Subject: delivery robot for campus parcel rounds

We run parcel points on university campuses and need a small self-driving delivery robot to take parcels to the dormitories. It follows a mapped route at walking pace, stops, and opens one locker when the student types a code. We expect to need 100 a year.

It needs eight separate lockers: four for parcels of 200 x 130 x 250 mm and four for 200 x 240 x 250 mm, 100 kg in all. They must stay locked if power fails. Empty, it should weigh no more than 150 kg. It must stay within 1.45 m long and 1.5 m high, pass a 900 mm gate, and turn round on a 4 m path.

It drives at 6 km/h, climbs 15% ramps fully laden and works five hours on a charge, in rain and summer sun. Lips 60 mm high must pass under it. All wheels must keep carrying when one stands 35 mm above its neighbour. The stop button must halt it within 1.2 m from full speed on dry, level ground. If it touches someone, front or rear, it must stop by itself.

We supply the navigation kit: a laser scanner 103 mm across and 72 mm high (one 1/4-20 screw, two locating holes 88.9 mm apart), two satellite antennas on 5/8-11 threads at least 550 mm apart, and a 12.1 inch touch screen with a 75 mm VESA pattern. Our technicians must reach battery and electronics without lifting off the lockers.

We aim at 15,000 euros per robot without the kit, and no more than 25,000 euros of tooling in total. The builder is a special-vehicle firm with its own welding and machine shops, and suppliers for castings, mouldings, forgings, rubber, sheet work, printed parts and electronics.

**Design reasoning**

**What the route asks**

I size everything at the limits: 150 kg empty plus 100 kg of parcels, or 2,450 N, about 613 N a wheel. For a hard bump I take three times that. A 15% ramp pulls back with 2,450 x 0.148 = 364 N. On 330 mm tyres that is 60 N m at the driven axle. Rolling resistance adds roughly 8 N m.

**Eight lockers inside 1.45 m**

Eight lockers on one side, in two tiers, need four columns of 307 mm. With about 210 mm each for the screen's head and the rear cover, that makes 1.65 m, which is too long. A third tier would add about 250 mm and break the height limit. So the lockers stand back to back, two columns a side and two tiers high, in a carcass 720 mm long and 608 mm wide.

Each cell is 301 mm deep. The door openings are 266 mm wide, and 148 or 270 mm high. The latch takes 26 mm of the width, leaving about 239 mm.

The carcass is 5052 aluminium sheet, 1.5 and 2 mm, laser cut, bent and welded, with 6061 bars behind the hinges. The hood alone weighs about 5 kg; the same sheet in steel would weigh 14 kg, high up. Doors are 1.5 mm pans on bought spring hinges, with foam seals. Solenoid bolts with an 8 mm stroke stay locked without power.

**Steered front, driven rear**

Skid steering would save the steering gear. But turning on the spot drags the tyres sideways: 0.7 x 2,450 N x 0.265 m = 455 N m. Over half the 630 mm track that needs 238 N m at the wheels, four times the ramp. Two hub motors would need two amplifiers and two brakes, and 34 N m each at 96 rpm without a reduction. One motor and a bevel differential serve the price better.

The motor is a 750 W servo, 2.4 N m at 3,000 rpm, with a spring brake on its tail. Gear pairs of 14:70 and 14:78 give 27.9 to 1:
- Continuous torque: 2.4 x 27.9 x 0.92 = 62 N m. The ramp with rolling resistance goes a little over this, for short climbs.
- Peak: 102 N m at the amplifier's 30 A. The differential bears 100 N m continuously and 200 N m at peak.
- Speed: 108 rpm, or 6.7 km/h.
- Brake: 2.4 x 27.9 = 67 N m, against 60 N m to hold on the ramp.

Gears are case-hardened 16MnCr5, hobbed. The case halves are milled from 6061, because casting tools would eat into the tooling limit. Each half shaft is 42CrMo4 and runs in two 6204 bearings.

**Steering**

A 100 W servo with a 100:1 reducer stands on the front beam and turns a crank 28.5 degrees each way. Two tie rods turn the inner wheel 30 degrees and the outer 20. Scrubbing both front tyres takes about 0.7 x 1,225 N x 0.03 m = 26 N m. The servo gives 28 N m rated and 44 N m peak. Dry asphalt at standstill may ask more, so this needs a test. The sum holds only while the front wheels can roll round their kingpins, 60 mm inboard, so the front brakes still to be added must be open whenever the robot steers at standstill.

Each knuckle turns on a hardened 16 mm kingpin in bronze bushes. Shims under it set the end play, so the welded yoke needs no fine tolerance on its gap.

**Keeping four wheels on the ground**

With two axles that both resist roll, a high spot unloads a wheel, perhaps a driven and braked one. So only the rear axle is held square to the frame. The front beam, steadied by its springs alone, rocks 4 degrees each way in a channel, which lets one wheel stand 44 mm above the other.

Both axles swing on arms, 220 mm from pivot to axle, and carry the robot on four bought coil-over dampers. These push up under the deck bearers, close to the posts, and the lockers bolt to the same bearers. Most of the load therefore never enters the long rails, and 30 x 30 x 2 mm tube is enough for the frame.

Axle tubes are 40 x 40 x 3 mm. A hard bump gives 1,840 N x 123 mm = 226 N m at the damper, about 48 MPa, and about 70 MPa at the servo's bolt holes in the front beam, against a yield of 235 MPa. Frame and axle weldments are S235, apart from the S355 yokes and steering crank. Most pieces are sawn or laser cut; bush seats and kingpin holes are finished after welding.

**A skin for 100 a year**

Injection tools for covers of this size would break the 25,000 euro limit several times over. The side shells, nose, head, rear cover and fascias are vacuum-formed ABS, routed and painted. Forming asks for draft, rounded edges and no undercuts, so screw points that need depth are separate blocks bonded inside. Side-shell holes are 6.5 mm for M5 screws, so the shells can grow in the sun. The antenna stalks and bonded blocks are printed PA12, which needs no tool.

**Seeing, touching and stopping**

The scanner sits behind the lockers, pinned and screwed to a plate on the bench. The roof hides the near ground from it, so depth cameras front and rear and eight ultrasonic sensors cover that. The antennas stand outboard on their stalks, 638 mm apart.

Each bumper moves 15 mm and opens a limit input of the drive amplifier, so the robot can still back off. At a creep of 0.2 m/s the motor's peak torque stops 250 kg in about 8 mm, after 2.5 mm of switch travel and the amplifier's delay. The bumpers cannot do that from 6 km/h. So the drive amplifier never lets the robot reverse faster than creep, and a second, safety-rated laser scanner slows it in front.

This scanner hangs window down over the front bumper, on a 3 mm plate under the fascia's four screws; the number plate sits at the rear. Its two outputs switch the drive amplifier to a safe speed limit of 0.2 m/s, without the computer's help. From 6.7 km/h, 406 N slows 250 kg to creep in 1.05 m and 1.0 s. With 0.2 s of delay the robot covers 1.4 m, and someone walking toward it at 1.6 m/s another 2.0 m. On level ground that asks for 3.4 m, and the field reaches 4 m.

The stop button carries the coil current of contactor and brake itself. No software stands between.

**Supply, leads and service**

The bought battery is 48 V, 30 Ah: 1,440 Wh. Four screws under the left shell's top edge and two at its sill free the shell. The battery then slides out once a two-screw gate is off, and the closed electronics tray slides out on runners once its four screws are undone from below. Both must be unplugged first; leads leave the tray through two connectors with keyed ways. Slack loops behind the rear axle and ahead of the front one take up suspension travel. The 48 V fuses lie behind a sealed rear hatch, which carries the main switch and the charge socket.

**Order of assembly**

1. Brush the edges of large sheet pieces; weld and coat frame, axles and carcass; fit fascias, safety scanner and bumpers.
2. Build both axles on the bench, lift them in, and fit the dampers.
3. Fit runners and mudguards; slide in battery and tray.
4. Bolt the carcass down with four M8 bolts; fit latches and antennas.
5. Fit screen, head, rear cover, scanner and hatch.
6. Fit nose, shells, doors and wheels; set the toe.

**Check against the brief**

- Length and height: met, 1,276 of 1,450 mm and 1,320 of 1,500 mm.
- 900 mm gate: met, 788 mm over the antennas and about 815 mm over the front tyres at full lock.
- Turning on 4 m: met, about 3.5 m over the front bumper's outer corner.
- Empty mass: estimated at 120 to 140 kg; to be weighed.
- Lockers: parcel sizes met past the latch, 200 mm in 239 mm of width, 130 in 148 and 240 in 270 mm of height, 250 in 301 mm of depth; locked without power, met.
- 100 kg payload: to be proved by a load test, also with only the rear lockers filled, when a hard start may lift the front wheels. By rough masses, a 120 kg robot with all 100 kg in those four has its centre of mass 155 mm ahead of the rear axle and 627 mm up. On a 15% ramp the front wheels then lift at 2,134 N x 155 / 627 = 528 N, or 87 N m, and the motor's peak is 102 N m. So the drive amplifier must cap forward drive at 22 A, or 75 N m (a setting that isn't in the model yet), which leaves a fully laden robot the 68 N m it needs there; only a bumper stop may use the full 30 A. At the cap the front axle still carries about 86 N. Whether the robot steers with so little is part of the test.
- 6 km/h: met, 6.7 km/h at rated motor speed.
- 15% ramp: missed. The robot makes short climbs on dry ground, which ask 68 N m where 62 N m is continuous, but cannot come down safely. Going down fully laden, the brake does little more than hold: (406 + 49 - 364) N on 250 kg stops the robot in about 4.8 m from 6.7 km/h. Only the rear axle is braked, so steep ramps, wet or dry, must stay off the route until the front wheels have spring brakes too, sized to stop the robot there without tipping it forward, even with only the front lockers filled.
- Five hours: 1,440 Wh / 232 W = 6.2 h, with 12 W for the safety-rated scanner; the average draw is to be tested, with the front brakes added.
- 60 mm lips: met, 100 mm standing and about 70 mm with the front fully down and the rear fully up.
- 35 mm wheel difference: met in mid-travel, where the beam allows 44 mm and the springs shift at most 2 x 30 N/mm x 10.7 mm x 192 / 630 = 195 N between the wheels. To be tested near the ends of the dampers' travel, which leave less room to rock.
- Stop in 1.2 m: not shown. From 6.7 km/h, 406 N of brake force on 250 kg, with 40 ms delay, gives 1.14 m, too close on an assumed delay. The front brakes must shorten it, or the drive amplifier must hold the robot to 6 km/h, which gives 0.92 m; then to be tested.
- Stop on touch: to be tested at creep, and from full speed for people on their feet ahead, who need 3.4 m of the safety-rated scanner's 4 m on level ground. Down a 5% slope, where (406 + 49 - 122) N slows 250 kg, they need all 4 m, so ways down of 5% or more must stay off the route until the robot can slow harder there. How wide its field must be for those who step in from the side has to be worked out. Missed at full speed for someone lying on the path: the scan runs about 320 mm up and passes over them. A safe sensor that looks below 200 mm, past the bumper, has to be worked out.
- Antenna spacing: met, 638 mm where 550 is the least. Screen and scanner patterns: met, four holes 75 mm apart, and a 1/4-20 screw between two pins 88.9 mm apart.
- Rain and sun: to be tested.
- Service access: met; six screws free the left shell, and battery and tray slide out beneath the lockers.
- Price and tooling: not costed. Formed covers, sheet work, milled cases and the single drive motor serve them; the safety-rated scanner raises the price, and the front brakes will raise it further.

Large sheet pieces, such as the apron and the two bulkheads, are too long for a usual tumbler, which leaves their cut edges square. Such edges can cut a technician, so they are brushed by hand before painting; the drawings still need a note that asks for it.

**Not yet fit to drive among students**

The model that follows has neither the front brakes nor a safe sensor for someone lying on the path. Both hold up its release, and so do the width of the safety-rated scanner's field, the load test with only the rear lockers filled and the tests of stopping on touch and by the stop button.

design.py (build123d, millimetres) builds the pieces and their assembly, and ends with product, the parts list, where each made piece names the folder of its shop programs. Its other words: bodies: what moves as one, the first standing still; joins: how the copies of a body hold; joints: a tree, each at 0 in the pose drawn; stops: copies that meet at the end of a range; loops: pins that close a linkage; couples: gears, screws, belts and cables; followers: pushed along until they touch; rolls: how it runs on the floor; springs: their two ends; cables: drawn only; order: each copy with the way it comes from, and how far; show: about six seconds of the product at work; along: threaded on before the wire is fixed; carries: the load of its use; yearly: how many are made in a year; spec: the ratings, loads, sizes and flows of such a product; drives: what moves each axis; tools: tool points with their payload; unit: two parts of one bought reducer or screw. Part 1 of 5:

FILE: design.py
import math
from functools import cache

from build123d import *

# The front is toward -y, the robot's left toward +x; the origin lies on the floor midway between the axles.


def ring(radius, count, start=0):
    return [(radius * math.cos(a), radius * math.sin(a)) for a in (math.radians(start + 360 * k / count) for k in range(count))]


def corners(w, h):
    return [(i * w / 2, j * h / 2) for i in (1, -1) for j in (1, -1)]


# Wheels
AXLE_Y, AXLE_Z, WHEEL_X = 265, 165, 315
TYRE_D, TYRE_W, RIM_D, RIM_LIP_D = 330, 90, 203, 228
DISC_D, DISC_RISE, DISC_T, DISC_X, DISC_SCREW_R = 220, 16, 1.5, 38, 74

# Locker carcass and doors
LOCKER_Y, LOCKER_LENGTH, LOCKER_X = 25, 720, 304
DECK_Z, SHOULDER_Z, ROOF_Z, ROOF_X = 582, 1122, 1172, 278
LOCKER_FRONT, LOCKER_REAR = LOCKER_Y - LOCKER_LENGTH / 2, LOCKER_Y + LOCKER_LENGTH / 2
LAP = 37  # of the hood under the head and the rear cover
DOOR_W, DOOR_DEPTH, DOOR_T, DOOR_X, DOOR_Y = 290, 8, 1.5, 313, 188
UPPER_H, UPPER_Z, LOWER_H, LOWER_Z = 172, 1014, 294, 765
FLAP_W, FLAP_H, FLAP_Z, LOCK_Z, PULL_Z = 76, 460, 870, 1070, 1034
HINGE_L, HINGE_GAP, HINGE_X, DOOR_SWING = 56, 4, 316, 100

# Red body
SKIN = 3  # wall of the formed covers
FLANK_X, FLARE_X, LEDGE_X, TAIL_Y = 335, 360, 311.5, 432
SILL_Z, WAIST_Z, CREASE_Z, CREASE = 165, 608, 546, 2.5
ARCH_Z, ARCH_R, ARCH_EDGE = 172, 195, 8
ARCH_TRIM_R = ARCH_R - 2  # the inner edge of the arch is trimmed flush, clear of a steered tyre in full bump
NOSE_W, NOSE_LOW, NOSE_HIGH, NOSE_Y = 402, (-532, 445), (-508, 657), -499
CORNER = ((222, -505, 660), (FLANK_X, -372, 660), (244, -531, 445))  # the slanted face between nose and flank
MOUTH_Y = -517  # where the side shells end beside the fascia
SHELL_SCREW_Y, SHELL_SCREW_Z, NOSE_LIP_Y = (-262, -76, 110, 345), 567, -518
# Sections of the wheel flares, round each axle from the front: angle, radii of the flat rim and the shoulder, knee and toe (radius, x)
FLARE = (226, 262, (245, 336), (300, 331))
TAIL_FLARE, TAIL_R = (226, 275, (240, 311), (268, 310)), 260
FRONT_FLARE = [(-14, 216, 240, (243, 338), (272, 290)), (1, 216, 240, (244, 335), (276, 278)), (16, 217, 241, (248, 328), (286, 266)),
               (31, 218, 244, (256, 324), (304, 260)), (46, 220, 250, (262, 328), (322, 274)), (61, 223, 256, (255, 336), (318, 310)),
               (76, 225, 260, (248, 336), (304, 327)), *[(angle, *FLARE) for angle in (91, 108, 125, 142, 159, 176, 193)]]
REAR_FLARE = [*[(angle, *FLARE) for angle in (-12, 5, 22, 39, 56, 73, 90, 105)], (120, 226, 262, (247, 343), (294, 311)),
              (135, 226, 272, (241, 316), (274, 308)), *[(angle, *TAIL_FLARE) for angle in (150, 165, 180, 194)]]

# Head: each face by three of its corners, on the left half
SKIRT = 3.7  # the covers' outside stands this far off the hood
CHIN_Y, CHIN_X, CHIN_LOW = -494, 207, 592
FACE_LOW, FACE_HIGH = (-545, 780), (-428, 1104)
FACE_TILT = math.degrees(math.atan2(FACE_HIGH[0] - FACE_LOW[0], FACE_HIGH[1] - FACE_LOW[1]))
TEMPLE = ((247, -428, 1015), (236, -499, 826), (274, -407, 783))
POD_FACES = [((0, *FACE_LOW), (0, *FACE_HIGH), (100, *FACE_HIGH)), TEMPLE,
             ((212, *FACE_LOW), (224, *FACE_HIGH), (234, -512, 800)),
             ((212, *FACE_LOW), (232, -512, 806), (292, -385, 765)),
             ((212, *FACE_LOW), (292, -385, 754), (205, -494, 744)),
             ((0, *FACE_LOW), (100, *FACE_LOW), (0, -494, 742)),
             ((0, *FACE_HIGH), (100, *FACE_HIGH), (0, -380, 1107))]
PEAK_FACES = [((0, -380, 1173), (100, -380, 1173), (0, -478, 1152)), ((0, -478, 1140), (100, -478, 1140), (0, -390, 1114)),
              ((120, -380, 1173), (120, -476, 1152), (280, -380, 1163)), ((120, -478, 1140), (120, -390, 1114), (275, -450, 1123)),
              ((280, -380, 1163), (304, -380, 1122), (264, -450, 1137)), ((0, -478, 1152), (0, -478, 1140), (120, -473, 1152)),
              ((120, -473, 1152), (120, -473, 1140), (266, -450, 1133))]
SCREEN_W, SCREEN_H, SCREEN_Z, EYE_Z = 250, 185, 937, 1062
CHIN_SONAR, CHIN_CAMERA_Z, CHEEK_CAMERA = (143, 689), 710, (-408, 692)
CORNER_SONAR, FLANK_SONAR, SONAR_HOLE = (-459, 482), (8, 488), 22
STRIP, STRIP_W, STRIP_T = ((-429, 1017), (-502, 823), (-408, 783)), 13, 3
COVER_SCREW = 23  # from the covers' edges
COVER_SIDE_Z, COVER_TOP_X = (680, 817, 954, 1091), (-198, -66, 66, 198)

# Rear cover
BACK_Y, BACK_X, BACK_LOW, TURRET_Y, TURRET_X = 525, 212, 450, 596, 105

# Fascias, bumpers and roof
BULKHEAD_Y, FASCIA_Y, BROW_Y, FASCIA_BACK = 499, 502, 523, 468
FASCIA_LOW, BROW_Z, FASCIA_HIGH, FASCIA_X, PANEL_X = 172, 286, 442, 290, 205
SCOOP_LOW, SCOOP_HIGH = (258, 221), (208, 250)
PLATE_W, PLATE_H, PLATE_Z = 316, 100, 364
SAFETY_PLATE, SAFETY_SOCKET, SAFETY_SCREWS = (372, 120, 3), (0, 11), [(x, y) for x in (-45, 45) for y in (-8, 30)]
LAMP_W, LAMP_H, LAMP_Z = 162, 24, 266
BUMPER_W, BUMPER_H, BUMPER_Z, BUMPER_Y, BAR_D, RUBBER_D, BUMPER_TRAVEL = 680, 40, 206, 540, 40, 58, 15
APRON_X, CLEARANCE, APRON_WINDOW_X = 216, 100, 110
ANTENNA_X, ANTENNA_Y, ANTENNA_Z, ANTENNA_D, NECK_D, STALK_LEAD = 319, -300, 1254, 150, 31, (-306, 1150)
SCANNER_Y, SCANNER_Z, SCANNER_D, SCANNER_H = 537, 1174, 103, 72

# Frame
TUBE, TUBE_WALL, TUBE_R, CRUSH_D, CRUSH_WALL = 30, 2, 3, 14, 2.5
RIVET_NUT_D, RIVET_NUT_L, CLINCH_HOLE = 7, 11.5, {4: 5.4, 5: 6.4}
RAIL_X, RAIL_Z, CROSS_Y, BULKHEAD_T, BULKHEAD_X = 150, 270, 120, 2, 195
DECK_X = FLANK_X - CREASE - SKIN - TUBE
POST_LOW, POST_HIGH = RAIL_Z + TUBE / 2, DECK_Z - TUBE
DECK_BOLT_X, STAY_Z, BLOCK_X, BLOCK_Y = (-250, 250), 195, 323, 54
GUSSET_T, GUIDE_SLEEVE_D = 3, 30
ROD_X = RAIL_X - TUBE / 2 - GUSSET_T - GUIDE_SLEEVE_D / 2
# The battery and the closed tray of the electronics slide out to the left once that side shell is off
BATTERY, BATTERY_TRAY_T, BATTERY_SOCKET_Z, PAD_T, GATE_T = (2 * RAIL_X + TUBE, 200, 130), 1.5, 55, 6, 3
BATTERY_Z = POST_LOW + BATTERY_TRAY_T
TRAY_X, TRAY_Y, TRAY_Z, TRAY_H, TRAY_T, TRAY_RIM, LID_T = 290, 225, 430, 115, 2, 20, 1
RUNNER_T, RUNNER_SCREW_Z, MUDGUARD_T = 4, 408, 1.5  # the screw tips under the tray pass 1 above the mudguards
TRAY_SCREW, MUDGUARD_SCREW, LID_SCREWS = (242, 208), (272, 236), corners(2 * TRAY_X + TRAY_RIM + 2, 300)

# Axles and steering
BEAM, BEAM_WALL, BEAM_R, ARM_W, PIVOT_Y, HANGER_T, SWING = 40, 3, 5, 20, 45, 4, 5
# The front beam rocks in a channel between its arms: one wheel may stand 44 above the other, and both driven wheels keep their load
ROLL, CHANNEL_X, CHANNEL_W, CHANNEL_T, RUB_X, GUARD_SCREW_X = 4, 165, 48, 4, 122, 50
CHANNEL_FLOOR = (BEAM / 2 + CHANNEL_X * math.sin(math.radians(ROLL))) / math.cos(math.radians(ROLL))
SHIM = 1  # each fork is this much wider than its sleeve on either side; shims of 0.5 to 1.5 are picked to fill it
DAMPER_X, EYE_RISE, EYE_W, LUG_T = 192, 23.5, 22, 3
LUG_GAP = EYE_W + 0.4  # set by a spacer in the welding jig; the bolt draws the lugs onto the sleeve
DAMPER_LOW, DAMPER_HIGH = AXLE_Z + BEAM / 2 + EYE_RISE, POST_HIGH - EYE_RISE
KINGPIN_X, KINGPIN_D, KNUCKLE_H, LEVER_T, YOKE_T, YOKE_BACK = 255, 16, 48, 10, 8, 41
LEVER_Z = AXLE_Z + KNUCKLE_H / 2
KINGPIN_PLAY, KINGPIN_SHIM = 0.5, 1  # shims of up to 2.2 are picked to leave 0.3 to 0.5 of end play under each knuckle
YOKE_LOW, YOKE_HIGH = AXLE_Z - KNUCKLE_H / 2 - KINGPIN_PLAY - KINGPIN_SHIM, LEVER_Z + LEVER_T + 2
CRANK_PIN, LEVER_PIN, STEER = (16, 75), (-32, 85), 28.5  # turn the inner wheel 30 degrees and the outer 20
LEVER_SCREWS, LEVER_DOWELS, SERVO_Z, SERVO_FOOT = [(18, 14), (18, -14)], [(0, -17), (0, 17)], 219, 68
TIE_Z, TIE_END = LEVER_Z + LEVER_T + 9, 43
TIE_LENGTH = math.hypot(KINGPIN_X + LEVER_PIN[0] - CRANK_PIN[0], LEVER_PIN[1] - CRANK_PIN[1])
HUB_FACE, WHEEL_BOLTS = 27, ring(45, 4, 45)  # four M10 on a 90 circle
FRONT_BEARINGS, REAR_BEARINGS, NUT_X, WASHER_T = (284, 326), (244, 286), 340, 5
FIT, SLIP, LEAD_IN = 0.01, 0.02, 0.5
LARGE_SEAT, SMALL_SEAT, DOWEL_HOLE = 46.98, 31.98, {1: 5.98, -1: 6.02}  # N7 for bearings in aluminium; the dowels stay in the left half
DOWEL_SLOT = 7  # length of the slot for the second dowel, in the steering lever and the right half of the gear case

# Gear case, packed with grease: 14:70 and 14:78 give 27.9 to 1
PINION, WHEEL_1, WHEEL_2, MODULE_1, MODULE_2, SHIFT, BACKLASH = 14, 70, 78, 1, 1.5, 0.3, 0.08
COUNTER_Y = MODULE_2 * (PINION + WHEEL_2) / 2
MOTOR_Y = COUNTER_Y + MODULE_1 * (PINION + WHEEL_1) / 2
CASE_X, CASE_ROOM, RING_ROOM, COUNTER_ROOM, FLANGE_T = 50, 26, 122, 78, 8
END_FLOAT = 0.1  # of the shafts, each way. The halves meet metal to metal, with an anaerobic sealant that is not drawn
CASE_OUTLINE = [(-66, -65, 20), (70, -65, 20), (102, -42, 20), (153, -42, 8), (153, 42, 8), (102, 42, 20), (70, 65, 20), (-66, 65, 20)]
CASE_SCREWS = [(x, s * y) for x, y in ((-50, 50), (58, 54), (125, 30)) for s in (1, -1)]
CASE_DOWELS, CASE_DOWEL_DEPTH, BREATHER = [(-58, 36), (143, -12)], 10, (62, -27)
RIGHT_DOWELS = [(x, -y, 0) for x, y in CASE_DOWELS]
CASE_DOWEL_HOLES = {1: [(x, y, 0) for x, y in CASE_DOWELS], -1: RIGHT_DOWELS[:1]}
FLANGE_SCREWS, RING_SCREWS = ring(37, 4, 45), ring(37, 6)
FLANGE_PINS, FLANGE_PIN_D, FLANGE_PIN_L = ring(36, 2), 8, 20  # spring pins clock each axle tube and carry its torsion into the case
FLANGE_PIN_DEPTH = FLANGE_PIN_L - FLANGE_T
MOTOR_SCREWS = [(MOTOR_Y + x, y) for x, y in ring(45, 4, 45)]

# Inside the lockers and the head
SHEET, WALL_T, PARTITION_Y, SHELF_Z, DOOR_LAP = 2, 1.5, 50, 919, 12
SEAL_T, SEAL_W = 11, 11  # soft foam, drawn free; a shut door squeezes it by a third, at 4 kPa
HINGE_SCREW, HINGE_LEAF, HINGE_ROOT, HINGE_PIN, LEAF_L, POST_W, POST_T = 18, 24, 7, 5, 40, 22, 10
RIB_T, RIB_W, STRIKER_T = 6, 46, 3
BOLT_AT, BOLT_STROKE, LATCH_SPRING = (-118, -20), 8, 26
STRIKER_SCREWS = [(BOLT_AT[0] + s * 5, -15) for s in (1, -1)]
LATCH_SCREWS, LATCH_LEAD, WALL_HOLE = [(14, -43), (52, -43)], 46, (250, STALK_LEAD[1])
STALK_SCREWS, LEAD_SEAL_X = [(268, -285), (234, -301)], 309
GLASS_DEPTH, DISPLAY_D, SCREEN_SEAL_T, CARRIER_Z = 8.5, 30, 8, (773, 1092)
SPEAKER_Z, SCANNER_SCREWS = 680, [(x, 1100 + z) for x, z in corners(90, 50)]
SCANNER_PLATE, SCANNER_DOWEL_X, SCANNER_LEAD, SCANNER_SEAL_T = (164, 56, 6), 88.9 / 2, 16, 8  # the scanner's locating holes are 3.5 inch apart
PUCK_X, PUCK_D, PUCK_H = 64, 20, 11
BRACKET_TOP = SCANNER_Z - SCANNER_PLATE[2] - PUCK_H
TURRET_HOLES = [(SCANNER_LEAD / 2, 36), (PUCK_X, PUCK_D + 2), (-PUCK_X, PUCK_D + 2)]
SMALL_HOLE, LEAD_HOLE, LARGE_HOLE, BEAD = 12.5, 18, 36, 0.7  # for grommets; the leads' plugs pass through their bores
SOCKET_AT, SWITCH_AT, HATCH_SEAL_T, HATCH_GAP = (65, -70), (-65, -70), 3, 2
LOCK_BOARD, LOCK_CARRIER_AT, CONTROL_BOARD, CONTROL_AT, SPACER_H = (190, 56), (232, LOCKER_Y, 890), (100, 130), (-22, -15), 10
# Units in the tray, and on the lockers' rear wall behind the hatch: place, then width, length and height
TRAY_UNITS = {"Computer": ((-195, -107), (150, 190, 60)), "Receiver": ((-205, 58), (110, 80, 40)), "Router": ((-205, 163), (110, 70, 30)),
              "Sonar controller": ((-30, 110), (90, 50, 26)), "Steering amplifier": ((-22, -140), (110, 70, 34)), "Drive amplifier": ((170, 150), (150, 80, 42)),
              "Converter 24 V": ((105, -160), (74, 74, 32)), "Converter 12 V": ((215, -160), (74, 74, 32)),
              "Contactor": ((195, 40), (60, 46, 58)), "Precharge unit": ((100, 40), (50, 30, 28)), "Breaker block": ((165, -50), (120, 36, 26))}
WALL_UNITS = {"Fuse": ((-70, 780), (70, 30, 28)), "Charge diode": ((70, 780), (50, 30, 28)), "Terminal block": ((0, 870), (120, 36, 26))}
UNITS, SOCKET_D, SOCKET_H = {**TRAY_UNITS, **WALL_UNITS}, 14, 20
# Two fans in the tray's left wall blow over converters and amplifiers, then over the computer and out through the right wall
FAN_Y, OUTLET_Y, VENT_Z, VENT_D, FAN_SCREWS = (-46, 62), (-160, -55), TRAY_Z + 52, 76, [(35.75, 35.75), (-35.75, -35.75)]
# Every lead that leaves the tray is plugged to a connector in its front or rear wall
CONNECTOR, CONNECTOR_Z, CONNECTOR_SCREW, WAY_PITCH, WAY_DEPTH = (200, 32), TRAY_Z + 79, 110, (20, 16), 10
CONTROL_PLUGS = {"supply": (30, -57), "bus": (8, -57), "front bumper": (-11, -57), "front lamp": (-28, -57), "brake": (30, 57), "contactor": (43, 28),
                 "precharge": (43, 4), "scanner": (43, -20), "limits": (-43, 30), "stop": (11, 57), "rear bumper": (-8, 57), "rear lamp": (-28, 57)}
LOCK_PLUGS = {"supply": (84, 0), "bus": (-84, 0), **dict(enumerate(((x, e * 22) for x in (-42, -70, 42, 70) for e in (-1, 1)), 1))}

UP = (Align.CENTER, Align.CENTER, Align.MIN)
DOWN = (Align.CENTER, Align.CENTER, Align.MAX)
X, Y, Z = Vector(1, 0, 0), Vector(0, 1, 0), Vector(0, 0, 1)
SIDES = (1, -1)


def at(point, way=Z, x=None):
    """A place whose z axis points the given way."""
    return Location(Plane(point, x_dir=x, z_dir=way))


def outline(points):
    """A sketch through the corners (u, v) or (u, v, radius)."""
    edges, ends = [], []
    for a, b, c in zip(points[-1:] + points[:-1], points, points[1:] + points[:1]):
        corner = Vector(b[:2])
        u, v = (Vector(a[:2]) - corner).normalized(), (Vector(c[:2]) - corner).normalized()
        cut = b[2] / math.tan(math.radians(u.get_angle(v)) / 2) if len(b) > 2 else 0
        ends.append((corner + u * cut, corner + v * cut))
        if cut > 1e-6:
            edges.append(Edge.make_tangent_arc(ends[-1][0], -u, ends[-1][1]))
    edges += [Edge.make_line(a[1], b[0]) for a, b in zip(ends, ends[1:] + ends[:1]) if (a[1] - b[0]).length > 1e-6]
    face = Face(Wire(edges))
    return Sketch([face if face.normal_at().Z > 0 else -face])


def inset(points, wall):
    """The corners of a counter-clockwise outline, moved inward by a wall."""
    moved = []
    for a, b, c in zip(points[-1:] + points[:-1], points, points[1:] + points[:1]):
        u, v = (Vector(b[:2]) - Vector(a[:2])).normalized(), (Vector(c[:2]) - Vector(b[:2])).normalized()
        way = Vector(-u.Y - v.Y, u.X + v.X) / (1 + u.dot(v))
        moved.append((b[0] + wall * way.X, b[1] + wall * way.Y, b[2] - wall * math.copysign(1, u.cross(v).Z) if len(b) > 2 else 0))
    return moved


def slab(x, y, z, mode=Mode.ADD):
    """A block between two values on each axis."""
    with Locations((min(x), min(y), min(z))):
        Box(abs(x[1] - x[0]), abs(y[1] - y[0]), abs(z[1] - z[0]), align=Align.MIN, mode=mode)


def pegs(d, length, places, way=Z, mode=Mode.ADD):
    """Cylinders that start at the places and run the given way."""
    with Locations(*[at(Vector(p), way) for p in places]):
        Cylinder(d / 2, length, align=UP, mode=mode)


def holes(d, depth, places, way=Z):
    pegs(d, depth, places, way, Mode.SUBTRACT)


def lead_in(d, places, way=Z):
    """Chamfers the mouths of holes that start at the places."""
    with Locations(*[at(Vector(p), way) for p in places]):
        Cone(d / 2 + LEAD_IN, d / 2 - LEAD_IN, 2 * LEAD_IN, align=UP, mode=Mode.SUBTRACT)


def dowel_slot(first, second):
    """The second of two dowels stands in a slot that points at the first: it holds the angle, and their distance may scatter."""
    with BuildSketch(mode=Mode.PRIVATE) as slot:
        with Locations(second):
            SlotOverall(DOWEL_SLOT, DOWEL_HOLE[-1], rotation=math.degrees(math.atan2(second[1] - first[1], second[0] - first[0])))
    return slot.sketch


def turned(points, mode=Mode.ADD):
    """Revolves corners (diameter, z) or (diameter, z, radius) about z."""
    revolve(Plane.XZ * outline([(p[0] / 2, *p[1:]) for p in points]), Axis.Z, mode=mode)


def through(three, inside):
    """The plane through three corners, facing away from a point inside."""
    a, b, c = map(Vector, three)
    normal = (b - a).cross(c - a).normalized()
    return Plane(a, z_dir=normal if normal.dot(a - Vector(inside)) > 0 else -normal)


def faceted(faces, inside, radius, wall):
    """A body with rounded edges, bounded by flat faces and their mirror images, and shrunk by a wall."""
    with BuildPart() as body:
        Box(3000, 3000, 3000)
        for face in faces:
            plane = through(face, inside)
            split(bisect_by=plane.offset(-radius), keep=Keep.BOTTOM)
            if abs(plane.z_dir.X) > 1e-6:
                split(bisect_by=through([(-x, y, z) for x, y, z in face], inside).offset(-radius), keep=Keep.BOTTOM)
        offset(amount=radius - wall)
    return body.part


def upright(a, b):
    """The upright face through two points of the plan."""
    return (*a, 0), (*b, 0), (*a, 100)


def level(a, b):
    """The face along x through two points (y, z)."""
    return (0, *a), (0, *b), (100, *a)


def folded(points, t, radius=None):
    """The section of a bent sheet: one face runs through the points, and the metal lies to their left."""
    radius, line = radius or t, [Vector(p) for p in points]
    ways = [(b - a).normalized() for a, b in zip(line, line[1:])]
    near, far = [], []
    for p, u, v in zip(line, ways[:1] + ways, ways + ways[-1:]):
        q, turn = p + Z.cross(u + v) / (1 + u.dot(v)) * t, u.cross(v).Z
        radii = (0, 0) if abs(turn) < 1e-9 else (radius + t, radius) if turn > 0 else (radius, radius + t)
        near.append((p.X, p.Y, radii[0]))
        far.append((q.X, q.Y, radii[1]))
    return outline(near + far[::-1])


def pan(w, h, t, rise_x, rise_y):
    """A sheet on z = 0 with its four edges bent up: those at either end of x and of y."""
    extrude(Plane.XZ * folded([(-w / 2, rise_x), (-w / 2, 0), (w / 2, 0), (w / 2, rise_x)], t), h / 2 - 2 * t - 0.5, both=True)
    extrude(Plane.YZ * folded([(-h / 2, rise_y), (-h / 2, 0), (h / 2, 0), (h / 2, rise_y)], t), w / 2 - 2 * t - 0.5, both=True)


def tube(w, h, length, wall=TUBE_WALL, radius=TUBE_R):
    """A rectangular tube from z = 0."""
    with BuildSketch() as section:
        RectangleRounded(w, h, radius)
        RectangleRounded(w - 2 * wall, h - 2 * wall, radius - wall, mode=Mode.SUBTRACT)
    extrude(section.sketch, length)


def spool(start, outside, inside=(), edge=0.5):
    """Corners (diameter, z) of a turned piece from its steps (diameter, z at the step's end), with the edges chamfered."""
    def stairs(steps):
        return [p for (d, z), before in zip(steps, [start, *(z for _, z in steps)]) for p in ((d, before), (d, z))]
    sharp, points = stairs(outside) + stairs(inside or [(0, outside[-1][1])])[::-1], []
    for a, b, c in zip(sharp[-1:] + sharp[:-1], sharp, sharp[1:] + sharp[:1]):
        u, v = Vector((b[0] - a[0]) / 2, b[1] - a[1]), Vector((c[0] - b[0]) / 2, c[1] - b[1])
        if b[0] and u.cross(v).Z > 0 and min(u.length, v.length) > 2.2 * edge:
            points += [(b[0] + 2 * k * w.X, b[1] + k * w.Y) for k, w in ((-edge, u.normalized()), (edge, v.normalized()))]
        else:
            points.append(b)
    return points


def lathed(profile):
    with BuildPart() as piece:
        turned(profile)
    return piece.part


def sleeve(outer, inner, length, edge=0.3):
    return lathed(spool(0, [(outer, length)], [(inner, length)], edge))


def gear(module, teeth, shift):
    """Involute spur teeth of 20 degrees, the first on +x; they stand a little over the blank that they are cut from."""
    pressure, pitch = math.radians(20), module * teeth / 2
    base, tip, root = pitch * math.cos(pressure), pitch + module * (1.1 + shift), pitch - module * (1.25 - shift)
    thick = (math.pi / 2 + 2 * shift * math.tan(pressure) - BACKLASH / module) / teeth + math.tan(pressure) - pressure

    def flank(radius, tooth, side, foot=0):
        roll = math.acos(min(base / radius, 1))
        angle = 2 * math.pi * tooth / teeth + side * (thick - math.tan(roll) + roll + foot / radius)
        return radius * math.cos(angle), radius * math.sin(angle)

    low, foot = max(base, root + 0.4 * module), 0.2 * module
    edges = []
    for k in range(teeth):
        for side in SIDES:
            edges.append(Edge.make_line(flank(root, k, side, foot), flank(low, k, side)))
            edges.append(Edge.make_three_point_arc(*(flank(r, k, side) for r in (low, (low + tip) / 2, tip))))
        edges += [Edge.make_line(flank(tip, k, -1), flank(tip, k, 1)), Edge.make_line(flank(root, k, 1, foot), flank(root, k + 1, -1, foot))]
    return Face(Wire(edges))


# ---------------------------------------------------------------- standard parts
HEX = {4: (7, 2.8, 3.2, 5), 8: (13, 5.3, 6.8, 9.2), 10: (16, 6.4, 8.4, 11.4), 12: (18, 7.5, 10.8, 14.4)}  # across flats; heights of head, nut and insert
CAP_HEAD, BUTTON_HEAD = {3: 5.5, 4: 7, 5: 8.5, 6: 10, 6.35: 9.5, 8: 13}, {3: 5.7, 4: 7.6, 5: 9.5, 8: 14}
BEARINGS = {"6204": (20, 28.6, 47, 14), "6005": (25, 32, 47, 12), "6002": (15, 20.4, 32, 9)}


def hexagon(across, z, height, mode=Mode.ADD):
    with BuildSketch(Plane.XY.offset(z)) as sketch:
        RegularPolygon(across / 2, 6, major_radius=False)
    extrude(sketch.sketch, height, mode=mode)


def shank(d, length):
    return [(0, -length), (0.78 * d, -length), (d, 0.12 * d - length), (d, 0)]


def make_cap_screw(d, length):
    with BuildPart() as screw:
        turned([*shank(d, length), (CAP_HEAD[d], 0), (CAP_HEAD[d], 0.9 * d), (0.9 * CAP_HEAD[d], d), (0, d)])
        hexagon(round(0.8 * d), 0.45 * d, d, Mode.SUBTRACT)
    return screw.part


def make_button_screw(d, length):
    with BuildPart() as screw:
        turned([*shank(d, length), (BUTTON_HEAD[d], 0), (BUTTON_HEAD[d], 0.12 * d), (1.3 * d, 0.55 * d, 0.5 * d), (0, 0.55 * d)])
        hexagon(0.62 * d, 0.2 * d, d, Mode.SUBTRACT)
    return screw.part


def make_tapping_screw(length, d=4.2):
    with BuildPart() as screw:
        turned([(0, -length), (0.2 * d, -length), (d, 0.8 * d - length), (d, 0), (1.9 * d, 0), (1.9 * d, 0.82 * d, 1.8), (0, 0.82 * d)])
        for w, h in ((2.2, 0.4), (0.4, 2.2)):
            slab((-w, w), (-h, h), (1.6, 4), Mode.SUBTRACT)
    return screw.part


def make_set_screw(d, length):
    with BuildPart() as screw:
        turned([*shank(d, length), (0, 0)])
        hexagon(d / 2, -0.6 * d, d, Mode.SUBTRACT)
    return screw.part


def make_hex_bolt(d, length):
    with BuildPart() as bolt:
        turned([*shank(d, length), (0, 0)])
        hexagon(HEX[d][0], 0, HEX[d][1])
    return bolt.part


def make_nut(d, height, across=None):
    with BuildPart() as nut:
        hexagon(across or HEX[d][0], 0, height)
        holes(d, height, [(0, 0, 0)])
    return nut.part


def make_lock_nut(d):
    across, _, height, top = HEX[d]
    with BuildPart() as nut:
        hexagon(across, 0, height)
        turned([(0, height), (0.94 * across, height), (0.8 * across, top), (0, top)])
        holes(d, top, [(0, 0, 0)])
    return nut.part


def make_clinch_nut(d):
    body, neck = {4: 7.9, 5: 8.7}[d], CLINCH_HOLE[d]
    return lathed([(d, -0.9), (neck, -0.9), (neck, 0), (body, 0), (body, 2), (d, 2)])


def make_rivet_nut():
    """M5, with a reduced head that lies flush."""
    return lathed([(5, -RIVET_NUT_L), (RIVET_NUT_D, -RIVET_NUT_L), (RIVET_NUT_D, -LEAD_IN), (RIVET_NUT_D + 2 * LEAD_IN, 0), (5.8, 0), (5.8, -5), (5, -5)])


def make_inner_ring(name):
    bore, race, _, width = BEARINGS[name]
    return sleeve(race, bore, width)


def make_outer_ring(name):
    _, race, outer, width = BEARINGS[name]
    return sleeve(outer, race + 0.4, width)


def make_dowel(d, length):
    return lathed(spool(0, [(d, length)], edge=0.1 * d))


# ---------------------------------------------------------------- formed covers
SKIRT_DRAFT, COVE = 0.02, 2.5  # slope of the skirts along the pull, and radius in hollow corners


def flare(axle, rows, wall):
    sections = []
    for angle, rim, shoulder, knee, toe in rows:
        curve = Edge.make_bezier((rim, FLARE_X), (shoulder, FLARE_X), knee, toe)
        points = [curve @ (k / 10) + (curve % (k / 10)).cross(Z) * wall for k in range(11)]
        ways = [curve % k * curve.length for k in (0, 1)]
        sweep_edge = Edge.make_spline(points, ways, parameters=[k / 10 for k in range(11)], scale=False)
        rest = Wire.make_polygon([points[-1], (points[-1].X + 2, 220), (150, 220), (150, FLARE_X - wall), points[0]], close=False)
        out = Vector(0, -math.cos(math.radians(angle)), math.sin(math.radians(angle)))
        sections.append(Plane((0, axle, ARCH_Z), x_dir=out, z_dir=out.cross(X)) * Face(Wire([sweep_edge, *rest.edges()])))
    with BuildPart() as body:
        loft(sections)
    return body.part


@cache
def side_form(wall):
    """The left side shell as a solid, before trimming."""
    inside = (200, 0, 400)
    with BuildPart() as flank:
        slab((180, FLANK_X - wall), (-700, 700), (80, 700))
        for face in (CORNER, ((204, *NOSE_HIGH), (204, *NOSE_LOW), (244, NOSE_LOW[0] + 2, NOSE_LOW[1])),
                     upright((FLANK_X, TAIL_Y), (235, TAIL_Y + 5))):
            split(bisect_by=through(face, inside).offset(-wall), keep=Keep.BOTTOM)
        for near, radius in (((FLANK_X, -420, 420), 110), ((246, -534, 420), 22), ((FLANK_X, TAIL_Y, 420), 20)):
            fillet(flank.edges().sort_by_distance(near)[0], radius - wall)
        waist = [(-700, 60), (700, 60), (700, WAIST_Z + 8), (-364, WAIST_Z + 8, 60), (-700, WAIST_Z + 124)]
        extrude(Plane.YZ.offset(170) * outline(inset(waist, wall)), 200, dir=(1, 0, -0.05), mode=Mode.INTERSECT)
        top = [edge for face in flank.faces() if face.normal_at().Z > 0.8 for edge in face.edges()]
        fillet([edge for edge in top if edge.center().X > 181 and sum(edge.is_same(other) for other in top) == 1], 12 - wall)
        band = [(FLANK_X, CREASE_Z - 3, 20), (FLANK_X, CREASE_Z - 20), (FLANK_X + 10, CREASE_Z - 20), (FLANK_X + 10, 720), (FLANK_X - CREASE, 720),
                (FLANK_X - CREASE, CREASE_Z + 5, 20)]
        extrude(Plane.XZ * outline(inset(band, -wall)), 600, both=True, mode=Mode.SUBTRACT)
        fillet(flank.edges().sort_by_distance((FLANK_X - CREASE - wall, 0, WAIST_Z - 5))[0], 9 - wall)
    with BuildPart() as form:
        add(flank.part)
        ledge = [(170, -500), (CHIN_X + 3, CHIN_Y - 5, 8), (LEDGE_X, -377, 30), (LEDGE_X, 560), (170, 565)]  # flat land for the trim
        extrude(Plane.XY.offset(70) * outline(inset(ledge, wall)), 620)
        slab((180, 400), (-700, 700), (80, 700), Mode.INTERSECT)
        fillet(form.edges().sort_by_distance((LEDGE_X - wall, 0, WAIST_Z - wall))[0], COVE + wall)
        add(flare(-AXLE_Y, FRONT_FLARE, wall))
        add(flare(AXLE_Y, REAR_FLARE, wall))
        arch = [(LEDGE_X - wall, 0), (400, 0), (400, ARCH_R + 20), (FLARE_X + 0.3 - wall, ARCH_R + 20),
                (FLARE_X + 0.3 - wall, ARCH_R + wall, ARCH_EDGE - wall), (LEDGE_X - wall, ARCH_R - 2 + wall, COVE + wall)]
        for axle in (-AXLE_Y, AXLE_Y):
            revolve(at((0, axle, ARCH_Z), -Y, X) * outline(arch), Axis((0, axle, ARCH_Z), X), mode=Mode.SUBTRACT)
    return form.part


def side_trim():
    """What is kept of a side shell, seen along x."""
    with BuildSketch() as kept:
        add(outline([(-540, NOSE_LOW[1]), (-526, NOSE_LOW[1] - 4, 8), (MOUTH_Y, 420, 8), (MOUTH_Y, SILL_Z), (TAIL_Y + 4, SILL_Z),
                     (TAIL_Y + 4, WAIST_Z + 4, 12), (-364, WAIST_Z + 4, 60), (-505, NOSE_HIGH[1] + 8, 6), (-540, NOSE_HIGH[1] + 8)]))
        with Locations((AXLE_Y, ARCH_Z)):
            Circle(TAIL_R)
        fillet(kept.vertices().sort_by_distance((TAIL_Y + 4, 368, 0))[0], 12)
        with Locations((-AXLE_Y, ARCH_Z), (AXLE_Y, ARCH_Z)):
            Circle(ARCH_TRIM_R, mode=Mode.SUBTRACT)
        split(bisect_by=Plane.XZ.offset(-SILL_Z), keep=Keep.BOTTOM)
    return kept.sketch


def side_sonars():
    corner = through(CORNER, (0, 0, 0))
    return [at(corner.intersect(Axis((0, *CORNER_SONAR), X)).center(), corner.z_dir), at((FLANK_X, *FLANK_SONAR), X)]


@cache
def make_left_shell():
    with BuildPart() as shell:
        add(side_form(0))
        add(side_form(SKIN), mode=Mode.SUBTRACT)
        extrude(Plane.YZ.offset(NOSE_W / 2 + 4) * side_trim(), 200, dir=X, mode=Mode.INTERSECT)
        with Locations(*side_sonars()):
            Cylinder(SONAR_HOLE / 2, 16, mode=Mode.SUBTRACT)
        holes(6.5, 10, [(FLANK_X, y, SHELL_SCREW_Z) for y in SHELL_SCREW_Y], -X)  # wide, so that the shell can grow in the sun
    return shell.part


def make_right_shell():
    with BuildPart() as shell:
        add(mirror(make_left_shell(), Plane.YZ, mode=Mode.PRIVATE))
    return shell.part


NOSE_UNDER = level(NOSE_LOW, (-400, NOSE_LOW[1] - 7))


@cache
def nose_form(wall):
    faces = [level(NOSE_LOW, NOSE_HIGH), NOSE_UNDER, level(NOSE_HIGH, (-400, NOSE_HIGH[1] + 6)),
             upright((NOSE_W / 2, -510), (NOSE_W / 2 + 6, -400)), upright((0, -460), (100, -460))]
    return faceted(faces, (0, -490, 550), 7, wall)


def nose_lip(x):
    """The place of a screw under the nose, with z outward."""
    plane = through(NOSE_UNDER, (0, -490, 550))
    return at(plane.intersect(Axis((x, NOSE_LIP_Y, 0), Z)).center(), plane.z_dir, X)


def make_nose():
    with BuildPart() as nose:
        add(nose_form(0))
        add(nose_form(SKIN), mode=Mode.SUBTRACT)
        split(bisect_by=Plane.XZ.offset(0.3 - NOSE_Y), keep=Keep.TOP)
        with Locations(*[nose_lip(x) for x, _ in NOSE_SCREWS[::2]]):
            Cylinder(2.25, 10, mode=Mode.SUBTRACT)
    return nose.part


def skirt_faces(edge, way, low):
    """The faces of a cover that lap over the hood's end; they touch it at the hood's edge."""
    y, off = edge + way * LAP, SKIRT - 0.6
    slope = math.atan2(ROOF_X - LOCKER_X, ROOF_Z - SHOULDER_Z)
    out = Vector(math.cos(slope), 0, -math.sin(slope))
    shoulder, eave = Vector(LOCKER_X, y, SHOULDER_Z) + out * off, Vector(ROOF_X, y, ROOF_Z) + out * off
    return [upright((LOCKER_X + off, y), (LOCKER_X + off + 100 * SKIRT_DRAFT, y - way * 100)),
            level((y, ROOF_Z + off), (y - way * 100, ROOF_Z + off + 100 * SKIRT_DRAFT)),
            (tuple(shoulder), tuple(eave), tuple(shoulder + out * 100 * SKIRT_DRAFT - Y * way * 100)),
            level((y, low), (y - way * 100, low - 4)), upright((0, edge - way * 30), (100, edge - way * 30))]


CHEEK = upright((LOCKER_X + 2, LOCKER_FRONT - LAP - 5), (CHIN_X, CHIN_Y))


@cache
def head_form(wall):
    back = upright((0, -345), (100, -345))
    collar = [*skirt_faces(LOCKER_FRONT, -1, CHIN_LOW - 20), upright((LOCKER_X + 4, -376), (270, -398)), upright((0, -398), (100, -398))]
    chin = [CHEEK, upright((0, CHIN_Y), (100, CHIN_Y)), upright((LOCKER_X + 1, -380), (LOCKER_X + 2, -345)), back,
            level((CHIN_Y, CHIN_LOW - 12), (-345, CHIN_LOW - 17)), level((CHIN_Y, 752), (-345, 757))]
    with BuildPart() as form:
        add(faceted(collar, (0, -360, 900), 6, wall))
        add(faceted(chin, (0, -420, 680), 6, wall))
        add(faceted([*POD_FACES, upright((0, -372), (100, -372))], (0, -430, 900), 7, wall))
        add(faceted([*PEAK_FACES, upright((0, -376), (100, -376))], (0, -410, 1145), 6, wall))
    return form.part


def face_at(z, x=0):
    """The place on the head's face at a height, with z out of the face and y up it."""
    lean = math.radians(FACE_TILT)
    return at((x, FACE_LOW[0] + (z - FACE_LOW[1]) * math.tan(lean), z), (0, -math.cos(lean), math.sin(lean)), X)


def cheek_at(y, z):
    plane = through(CHEEK, (0, 0, 0))
    return at(plane.intersect(Axis((0, y, z), X)).center(), plane.z_dir, Z.cross(plane.z_dir))


def cover_screws(edge, way):
    """Where a cover's screws enter the hood, with z outward."""
    y = edge + way * COVER_SCREW
    return [at((s * LOCKER_X, y, z), s * X) for s in SIDES for z in COVER_SIDE_Z] + [at((x, y, ROOF_Z)) for x in COVER_TOP_X]


def head_windows():
    """The openings of the head, seen along y."""
    with BuildSketch() as windows:
        with Locations((0, SCREEN_Z)):
            RectangleRounded(SCREEN_W, round(SCREEN_H * math.cos(math.radians(FACE_TILT))), 4)
        with Locations(*[(s * CHIN_SONAR[0], CHIN_SONAR[1]) for s in SIDES]):
            Circle(SONAR_HOLE / 2)
        with Locations((0, CHIN_CAMERA_Z)):
            Circle(6)
    return windows.sketch


def make_head():
    with BuildPart() as head:
        add(head_form(0))
        add(head_form(SKIN), mode=Mode.SUBTRACT)
        slab((-400, 400), (-600, LOCKER_FRONT), (CHIN_LOW, 1200), Mode.INTERSECT)
        extrude(Plane.XZ * head_windows(), 600, dir=-Y, mode=Mode.SUBTRACT)
        with Locations(face_at(EYE_Z), cheek_at(*CHEEK_CAMERA)):
            Cylinder(11, 16, mode=Mode.SUBTRACT)
        with Locations(*cover_screws(LOCKER_FRONT, -1)):
            Cylinder(2.5, 20, mode=Mode.SUBTRACT)
    return head.part


STOP_Z, BACK_CAMERA_Z, BACK_SONAR, HATCH_W, HATCH_H, HATCH_Z = 1122, 1062, (143, 612), 320, 300, 790
HATCH_SCREWS = corners(HATCH_W - 20, HATCH_H - 20)


@cache
def back_form(wall):
    cover = [*skirt_faces(LOCKER_REAR, 1, BACK_LOW - 20), upright((LOCKER_X + 2, TAIL_Y), (BACK_X, BACK_Y)), upright((0, BACK_Y), (100, BACK_Y)),
             level((TAIL_Y, ROOF_Z + 2.5), (BACK_Y, ROOF_Z - 12))]
    turret = [upright((0, TURRET_Y), (100, TURRET_Y)), upright((TURRET_X, TURRET_Y), (TURRET_X + 60, BACK_Y)), upright((0, 490), (100, 490)),
              level((TURRET_Y, 1030), (BACK_Y, 975)), level((TURRET_Y, ROOF_Z - 10.5), (490, ROOF_Z - 8))]
    with BuildPart() as form:
        add(faceted(cover, (0, 450, 800), 6, wall))
        add(faceted(turret, (0, 540, 1100), 14, wall))
    return form.part


def back_windows():
    with BuildSketch() as windows:
        with Locations((0, HATCH_Z)):
            RectangleRounded(HATCH_W - 44, HATCH_H - 44, 12)
        with Locations(*[(s * BACK_SONAR[0], BACK_SONAR[1]) for s in SIDES], (0, STOP_Z)):
            Circle(SONAR_HOLE / 2)
        with Locations((0, BACK_CAMERA_Z)):
            Circle(6)
    return windows.sketch


def make_rear_cover():
    with BuildPart() as cover:
        add(back_form(0))
        add(back_form(SKIN), mode=Mode.SUBTRACT)
        slab((-400, 400), (LOCKER_REAR, 700), (BACK_LOW, 1200), Mode.INTERSECT)
        extrude(Plane.XZ * back_windows(), 700, dir=Y, mode=Mode.SUBTRACT)
        holes(9.5, 20, [(x, BACK_Y + 5, HATCH_Z + z) for x, z in HATCH_SCREWS], -Y)
        for x, d in TURRET_HOLES:
            holes(d, 20, [(x, SCANNER_Y, ROOF_Z)], -Z)
        with Locations(*cover_screws(LOCKER_REAR, 1)):
            Cylinder(2.5, 20, mode=Mode.SUBTRACT)
    return cover.part


FASCIA_SCREWS, GUIDE_D = [(x, PLATE_Z + z) for x, z in corners(PLATE_W + 36, PLATE_H)], 46


@cache
def fascia_form(wall):
    back = upright((0, -440), (100, -440))
    panel = [upright((0, -FASCIA_Y), (100, -FASCIA_Y)), upright((PANEL_X, -FASCIA_Y), (PANEL_X + 30, -FASCIA_BACK)), back,
             level((-FASCIA_Y, FASCIA_HIGH + 25), (-440, FASCIA_HIGH + 28)), level((-FASCIA_Y, 270), (-440, 268))]
    brow = [upright((0, -BROW_Y), (100, -BROW_Y)), upright((FASCIA_X - 4, -BROW_Y), (FASCIA_X - 1, -440)), upright((0, -438), (100, -438)),
            level((-BROW_Y, BROW_Z), (-FASCIA_BACK, BROW_Z + 8)), level((-BROW_Y, FASCIA_LOW - 15), (-440, FASCIA_LOW - 18))]
    scoop = [upright((0, -FASCIA_Y - 1), (100, -FASCIA_Y - 1)), upright((0, -560), (100, -560)),
             level((-BROW_Y, SCOOP_LOW[1]), (-FASCIA_Y, SCOOP_HIGH[1] - 8)), level((-BROW_Y, SCOOP_HIGH[1]), (-FASCIA_Y, SCOOP_HIGH[1] - 2)),
             ((SCOOP_LOW[0], -BROW_Y, SCOOP_LOW[1]), (SCOOP_HIGH[0], -BROW_Y, SCOOP_HIGH[1]), (SCOOP_HIGH[0] - 8, -FASCIA_Y, SCOOP_HIGH[1] - 2))]
    with BuildPart() as form:
        add(faceted(brow, (0, -480, 230), 8, wall))
        add(faceted(scoop, (0, -515, 243), COVE, -wall), mode=Mode.SUBTRACT)
        fillet(form.faces().sort_by(Axis.Y)[0].inner_wires()[0].edges(), 4 - wall)
        add(faceted(panel, (0, -470, 350), 6, wall))
    return form.part


def fascia_windows():
    with BuildSketch() as windows:
        with Locations(*[(s * ROD_X, BUMPER_Z) for s in SIDES]):
            Circle(GUIDE_D / 2 + 2)
        with Locations((0, BUMPER_Z)):
            Circle(11)
        with Locations((0, LAMP_Z)):
            Circle(5)
        with Locations((0, PLATE_Z)):
            RectangleRounded(120, 80, 8)  # covered by the safety scanner's plate in front and by the number plate at the rear
    return windows.sketch


def make_fascia():
    with BuildPart() as fascia:
        add(fascia_form(0))
        add(fascia_form(SKIN), mode=Mode.SUBTRACT)
        slab((-400, 400), (-600, -FASCIA_BACK), (FASCIA_LOW, FASCIA_HIGH), Mode.INTERSECT)
        extrude(Plane.XZ * fascia_windows(), 600, dir=-Y, mode=Mode.SUBTRACT)
        holes(5.5, 20, [(x, -FASCIA_Y - 5, z) for x, z in FASCIA_SCREWS], Y)
    return fascia.part


# ---------------------------------------------------------------- frame
RAIL_LENGTH, DECK_RAIL_LENGTH = 2 * (BULKHEAD_Y - BULKHEAD_T), LOCKER_LENGTH - 10
DECK_RAIL_NUTS = [(TUBE / 2, 0, y - LOCKER_Y + DECK_RAIL_LENGTH / 2) for y in SHELL_SCREW_Y]
NOSE_SCREWS, APRON_SCREWS = [(s * 150, z) for s in SIDES for z in (485, 560)], [(x, 180) for x in (-170, -45, 45, 170)]


def rivet_nut_holes(places, way):
    holes(RIVET_NUT_D, 2 * TUBE_WALL, places, way)
    lead_in(RIVET_NUT_D, places, way)


def make_rail():
    """The holes that take the battery gate's nuts on the left vent the cross tubes on the right."""
    with BuildPart() as rail:
        tube(TUBE, TUBE, RAIL_LENGTH)
        holes(5, 5, [(0, TUBE / 2 + 1, RAIL_LENGTH / 2)], -Y)  # vent and drain
        rivet_nut_holes([(TUBE / 2, 0, RAIL_LENGTH / 2 + s * CROSS_Y) for s in SIDES], -X)
    return rail.part


def make_cross_tube():
    with BuildPart() as cross:
        tube(TUBE, TUBE, 2 * RAIL_X - TUBE)
    return cross.part


def make_post():
    with BuildPart() as post:
        tube(TUBE, TUBE, POST_HIGH - POST_LOW)
        rivet_nut_holes([(0, TUBE / 2, RUNNER_SCREW_Z - POST_LOW)], -Y)
    return post.part


def make_deck_bearer():
    with BuildPart() as bearer:
        tube(TUBE, TUBE, 2 * DECK_X)
        holes(CRUSH_D + 0.1, TUBE, [(0, TUBE / 2, DECK_X + x) for x in DECK_BOLT_X], -Y)
    return bearer.part


def make_crush_tube():
    with BuildPart() as crush:
        Cylinder(CRUSH_D / 2, TUBE, align=UP)
        holes(CRUSH_D - 2 * CRUSH_WALL, TUBE, [(0, 0, 0)])
    return crush.part


def make_deck_rail():
    with BuildPart() as rail:
        tube(TUBE, TUBE, DECK_RAIL_LENGTH)
        rivet_nut_holes(DECK_RAIL_NUTS, -X)
    return rail.part


def make_hanger():
    top = RAIL_Z + 8 - AXLE_Z
    with BuildPart() as hanger:
        extrude(outline([(-PIVOT_Y - 20, -22, 20), (PIVOT_Y + 20, -22, 20), (98, top, 4), (-98, top, 4)]), HANGER_T)
        holes(10.5, HANGER_T, [(s * PIVOT_Y, 0, 0) for s in SIDES])
    return hanger.part


def make_damper_lug():
    with BuildPart() as lug:
        extrude(outline([(-EYE_RISE, -TUBE / 2), (13, -TUBE / 2, 12), (13, TUBE / 2, 12), (-EYE_RISE, TUBE / 2)]), LUG_T)
        holes(8.4, LUG_T, [(0, 0, 0)])
    return lug.part


def make_bulkhead():
    """Its face lies on y = 0."""
    with BuildPart() as wall:
        extrude(Plane.XY.offset(225) * folded([(-BULKHEAD_X, 30), (-BULKHEAD_X, 0), (BULKHEAD_X, 0), (BULKHEAD_X, 30)], BULKHEAD_T), DECK_Z - 225)
        slab((10 - BULKHEAD_X, BULKHEAD_X - 10), (0, BULKHEAD_T), (170, 225))
        with BuildSketch(Plane.XZ):
            with Locations((0, 500), (0, PLATE_Z)):
                RectangleRounded(240, 106, 15)
        extrude(amount=10, both=True, mode=Mode.SUBTRACT)
        rivet_nut_holes([(x, 0, z) for x, z in FASCIA_SCREWS], Y)
        rivet_nut_holes([(x, BULKHEAD_T, z) for x, z in APRON_SCREWS], -Y)
        for d, places in ((4.5, NOSE_SCREWS), (GUIDE_SLEEVE_D + 0.2, [(s * ROD_X, BUMPER_Z) for s in SIDES]), (SMALL_HOLE, [(0, BUMPER_Z), (0, LAMP_Z)])):
            holes(d, BULKHEAD_T, [(x, 0, z) for x, z in places], Y)
    return wall.part


def make_gusset():
    """Leads a bumper's loads from its guide's sleeve into the rail; x runs back from the bulkhead, y up from the rod."""
    rail = RAIL_Z - BUMPER_Z
    with BuildPart() as gusset:
        extrude(outline([(0, -12), (GUIDE_TAIL, -12, 5), (80, rail - TUBE / 2, 5), (80, rail + 8, 3), (0, rail + 8)]), GUSSET_T)
    return gusset.part


def make_sill_stay():
    root = RAIL_X + TUBE / 2 + HANGER_T
    half = [(root, 25), (290, 25, 10), (312, BLOCK_Y + 10, 5), (333, BLOCK_Y + 10, 3)]
    with BuildPart() as stay:
        extrude(outline([(p[0], -p[1], *p[2:]) for p in half] + half[::-1]), 3)
        holes(5, 3, [(BLOCK_X, s * BLOCK_Y, 0) for s in SIDES])
    return stay.part


def make_battery_tray():
    """Lies on both rails, with a lip on every side but the left."""
    x, y = BATTERY[0] / 2, BATTERY[1] / 2 + 1 + BATTERY_TRAY_T
    with BuildPart() as tray:
        extrude(Plane.XZ * folded([(-x - 2, 22), (-x - 2, 0), (x, 0)], BATTERY_TRAY_T), y - 3.5, both=True)
        extrude(Plane.YZ.offset(x) * folded([(-y, 15), (-y, 0), (y, 0), (y, 15)], BATTERY_TRAY_T), 2 * x - 1.5, dir=-X)
        with BuildSketch():
            RectangleRounded(240, 130, 15)
        extrude(amount=BATTERY_TRAY_T, mode=Mode.SUBTRACT)
    return tray.part


def make_battery_gate():
    """Shuts the battery in; it stands astride the hanger, and y runs up from the rail's middle."""
    half = [(CROSS_Y - 17, 11, 3), (CROSS_Y - 17, -12, 3), (CROSS_Y + 15, -12, 3), (CROSS_Y + 15, 45, 15)]
    with BuildPart() as gate:
        extrude(outline(half + [(-u, v, r) for u, v, r in half[::-1]]), GATE_T)
        holes(5.5, GATE_T, [(s * CROSS_Y, 0, 0) for s in SIDES])
    return gate.part


def make_battery_strap():
    top, y = BATTERY_Z + BATTERY[2] + 4 - POST_LOW, BATTERY[1] / 2 + 3
    with BuildPart() as strap:
        extrude(Plane.YZ * folded([(-CROSS_Y - 15, 0), (-y, 0), (-y, top), (y, top), (y, 0), (CROSS_Y + 15, 0)], 2), 30, both=True)
    return strap.part


def make_battery_pad():
    with BuildPart() as pad:
        with BuildSketch():
            RectangleRounded(60, BATTERY[1] - 10, 3)
        extrude(amount=PAD_T)
    return pad.part

def make_battery():
    with BuildPart() as battery:
        Box(*BATTERY, align=UP)
        fillet(battery.edges(), 4)
        end, z = BATTERY[0] / 2, BATTERY_SOCKET_Z
        slab((end, end + 12), (30, 70), (z - 10, z + 10))  # power socket
        pegs(14, 12, [(end, 84, z)], X)  # data socket
        slab((end, end + 32), (-60, 60), (z + 35, z + 50))  # handle
        slab((end, end + 24), (-50, 50), (z + 35, z + 50), Mode.SUBTRACT)
    return battery.part


def make_apron():
    root = -BULKHEAD_Y + BULKHEAD_T
    with BuildPart() as apron:
        extrude(Plane.YZ * folded([(root, 190), (root, 163), (-436, 163), (-410, CLEARANCE), (-325, CLEARANCE)], 2), APRON_X, both=True)
        holes(5.5, 2, [(x, root, z) for x, z in APRON_SCREWS], Y)
        with BuildSketch(Plane((0, -423, (163 + CLEARANCE) / 2), x_dir=X, z_dir=(0, CLEARANCE - 163, -26))):
            with Locations(*[(s * APRON_WINDOW_X, 0) for s in SIDES]):
                RectangleRounded(40, 40, 2)
        extrude(amount=4, both=True, mode=Mode.SUBTRACT)
    return apron.part


# ---------------------------------------------------------------- bumpers
# They guard the last centimetres at a creep of 0.2 m/s; the safety scanner slows the robot to that, and reverse is never faster
GUIDE_FLANGE, GUIDE_TAIL, ROD_D, ROD_PIN = 5, 34, 16, 10  # the bar rocks on an upright pin in each rod, so a push at one end does not jam
BAR_BACK, SWITCH_NOSE, SWITCH_STROKE = BUMPER_Y - BULKHEAD_Y, 23, 17
ROD_HOLE, ROD_HOLE_Z = 9, BAR_BACK + ROD_PIN - 0.4  # free round the spring pin, which opens between the bar's walls
GUIDE_NOSE = BAR_BACK - BUMPER_TRAVEL
GUIDE_SEAT = 24
GUIDE = spool(0.5 - GUIDE_TAIL, [(GUIDE_SEAT + 0.08, 0), (GUIDE_D, GUIDE_FLANGE), (24, GUIDE_NOSE)], [(ROD_D + 0.2, GUIDE_NOSE)])
GUIDE_SLEEVE = spool(-GUIDE_TAIL, [(GUIDE_SLEEVE_D, 0)], [(GUIDE_SEAT, 0)])
BUMPER_ROD = spool(-GUIDE_TAIL - 5, [(28, -GUIDE_TAIL), (ROD_D - 0.05, BAR_BACK + ROD_PIN + 8)])
BUMPER_SPRING = dict(wire=1.8, outer=28.6, active_coils=6, free_length=54, fitted_length=BAR_BACK - GUIDE_FLANGE)
BAR_RODS = [BUMPER_W / 2 - 2 + s * ROD_X for s in SIDES]
RUBBER = [(-BUMPER_H / 2, 0), (BUMPER_H / 2, 0), (BUMPER_H / 2, 22, 50), (7, RUBBER_D, 9), (-17, RUBBER_D, 11), (-BUMPER_H / 2, 25, 50)]


def make_bumper_guide():
    return lathed(GUIDE)


def make_guide_sleeve():
    return lathed(GUIDE_SLEEVE)


def make_bumper_rod():
    with BuildPart() as rod:
        turned(BUMPER_ROD)
        holes(ROD_HOLE, ROD_D, [(0, -ROD_D / 2, ROD_HOLE_Z)], Y)
    return rod.part


def make_bumper_spring():
    s = BUMPER_SPRING
    return sleeve(s["outer"], s["outer"] - 2 * s["wire"], s["fitted_length"], 1)


def make_bumper_bar():
    with BuildPart() as bar:
        tube(BUMPER_H, BAR_D, BUMPER_W - 4, 3, 4)
        holes(ROD_D + 1.5, BAR_D, [(0, 0, z) for z in BAR_RODS], -Y)
        holes(8, BUMPER_H, [(-BUMPER_H / 2, ROD_PIN - BAR_D / 2, z) for z in BAR_RODS], X)
    return bar.part


def make_bumper_nose():
    with BuildPart() as nose:
        extrude(outline(RUBBER), BUMPER_W)
    return nose.part
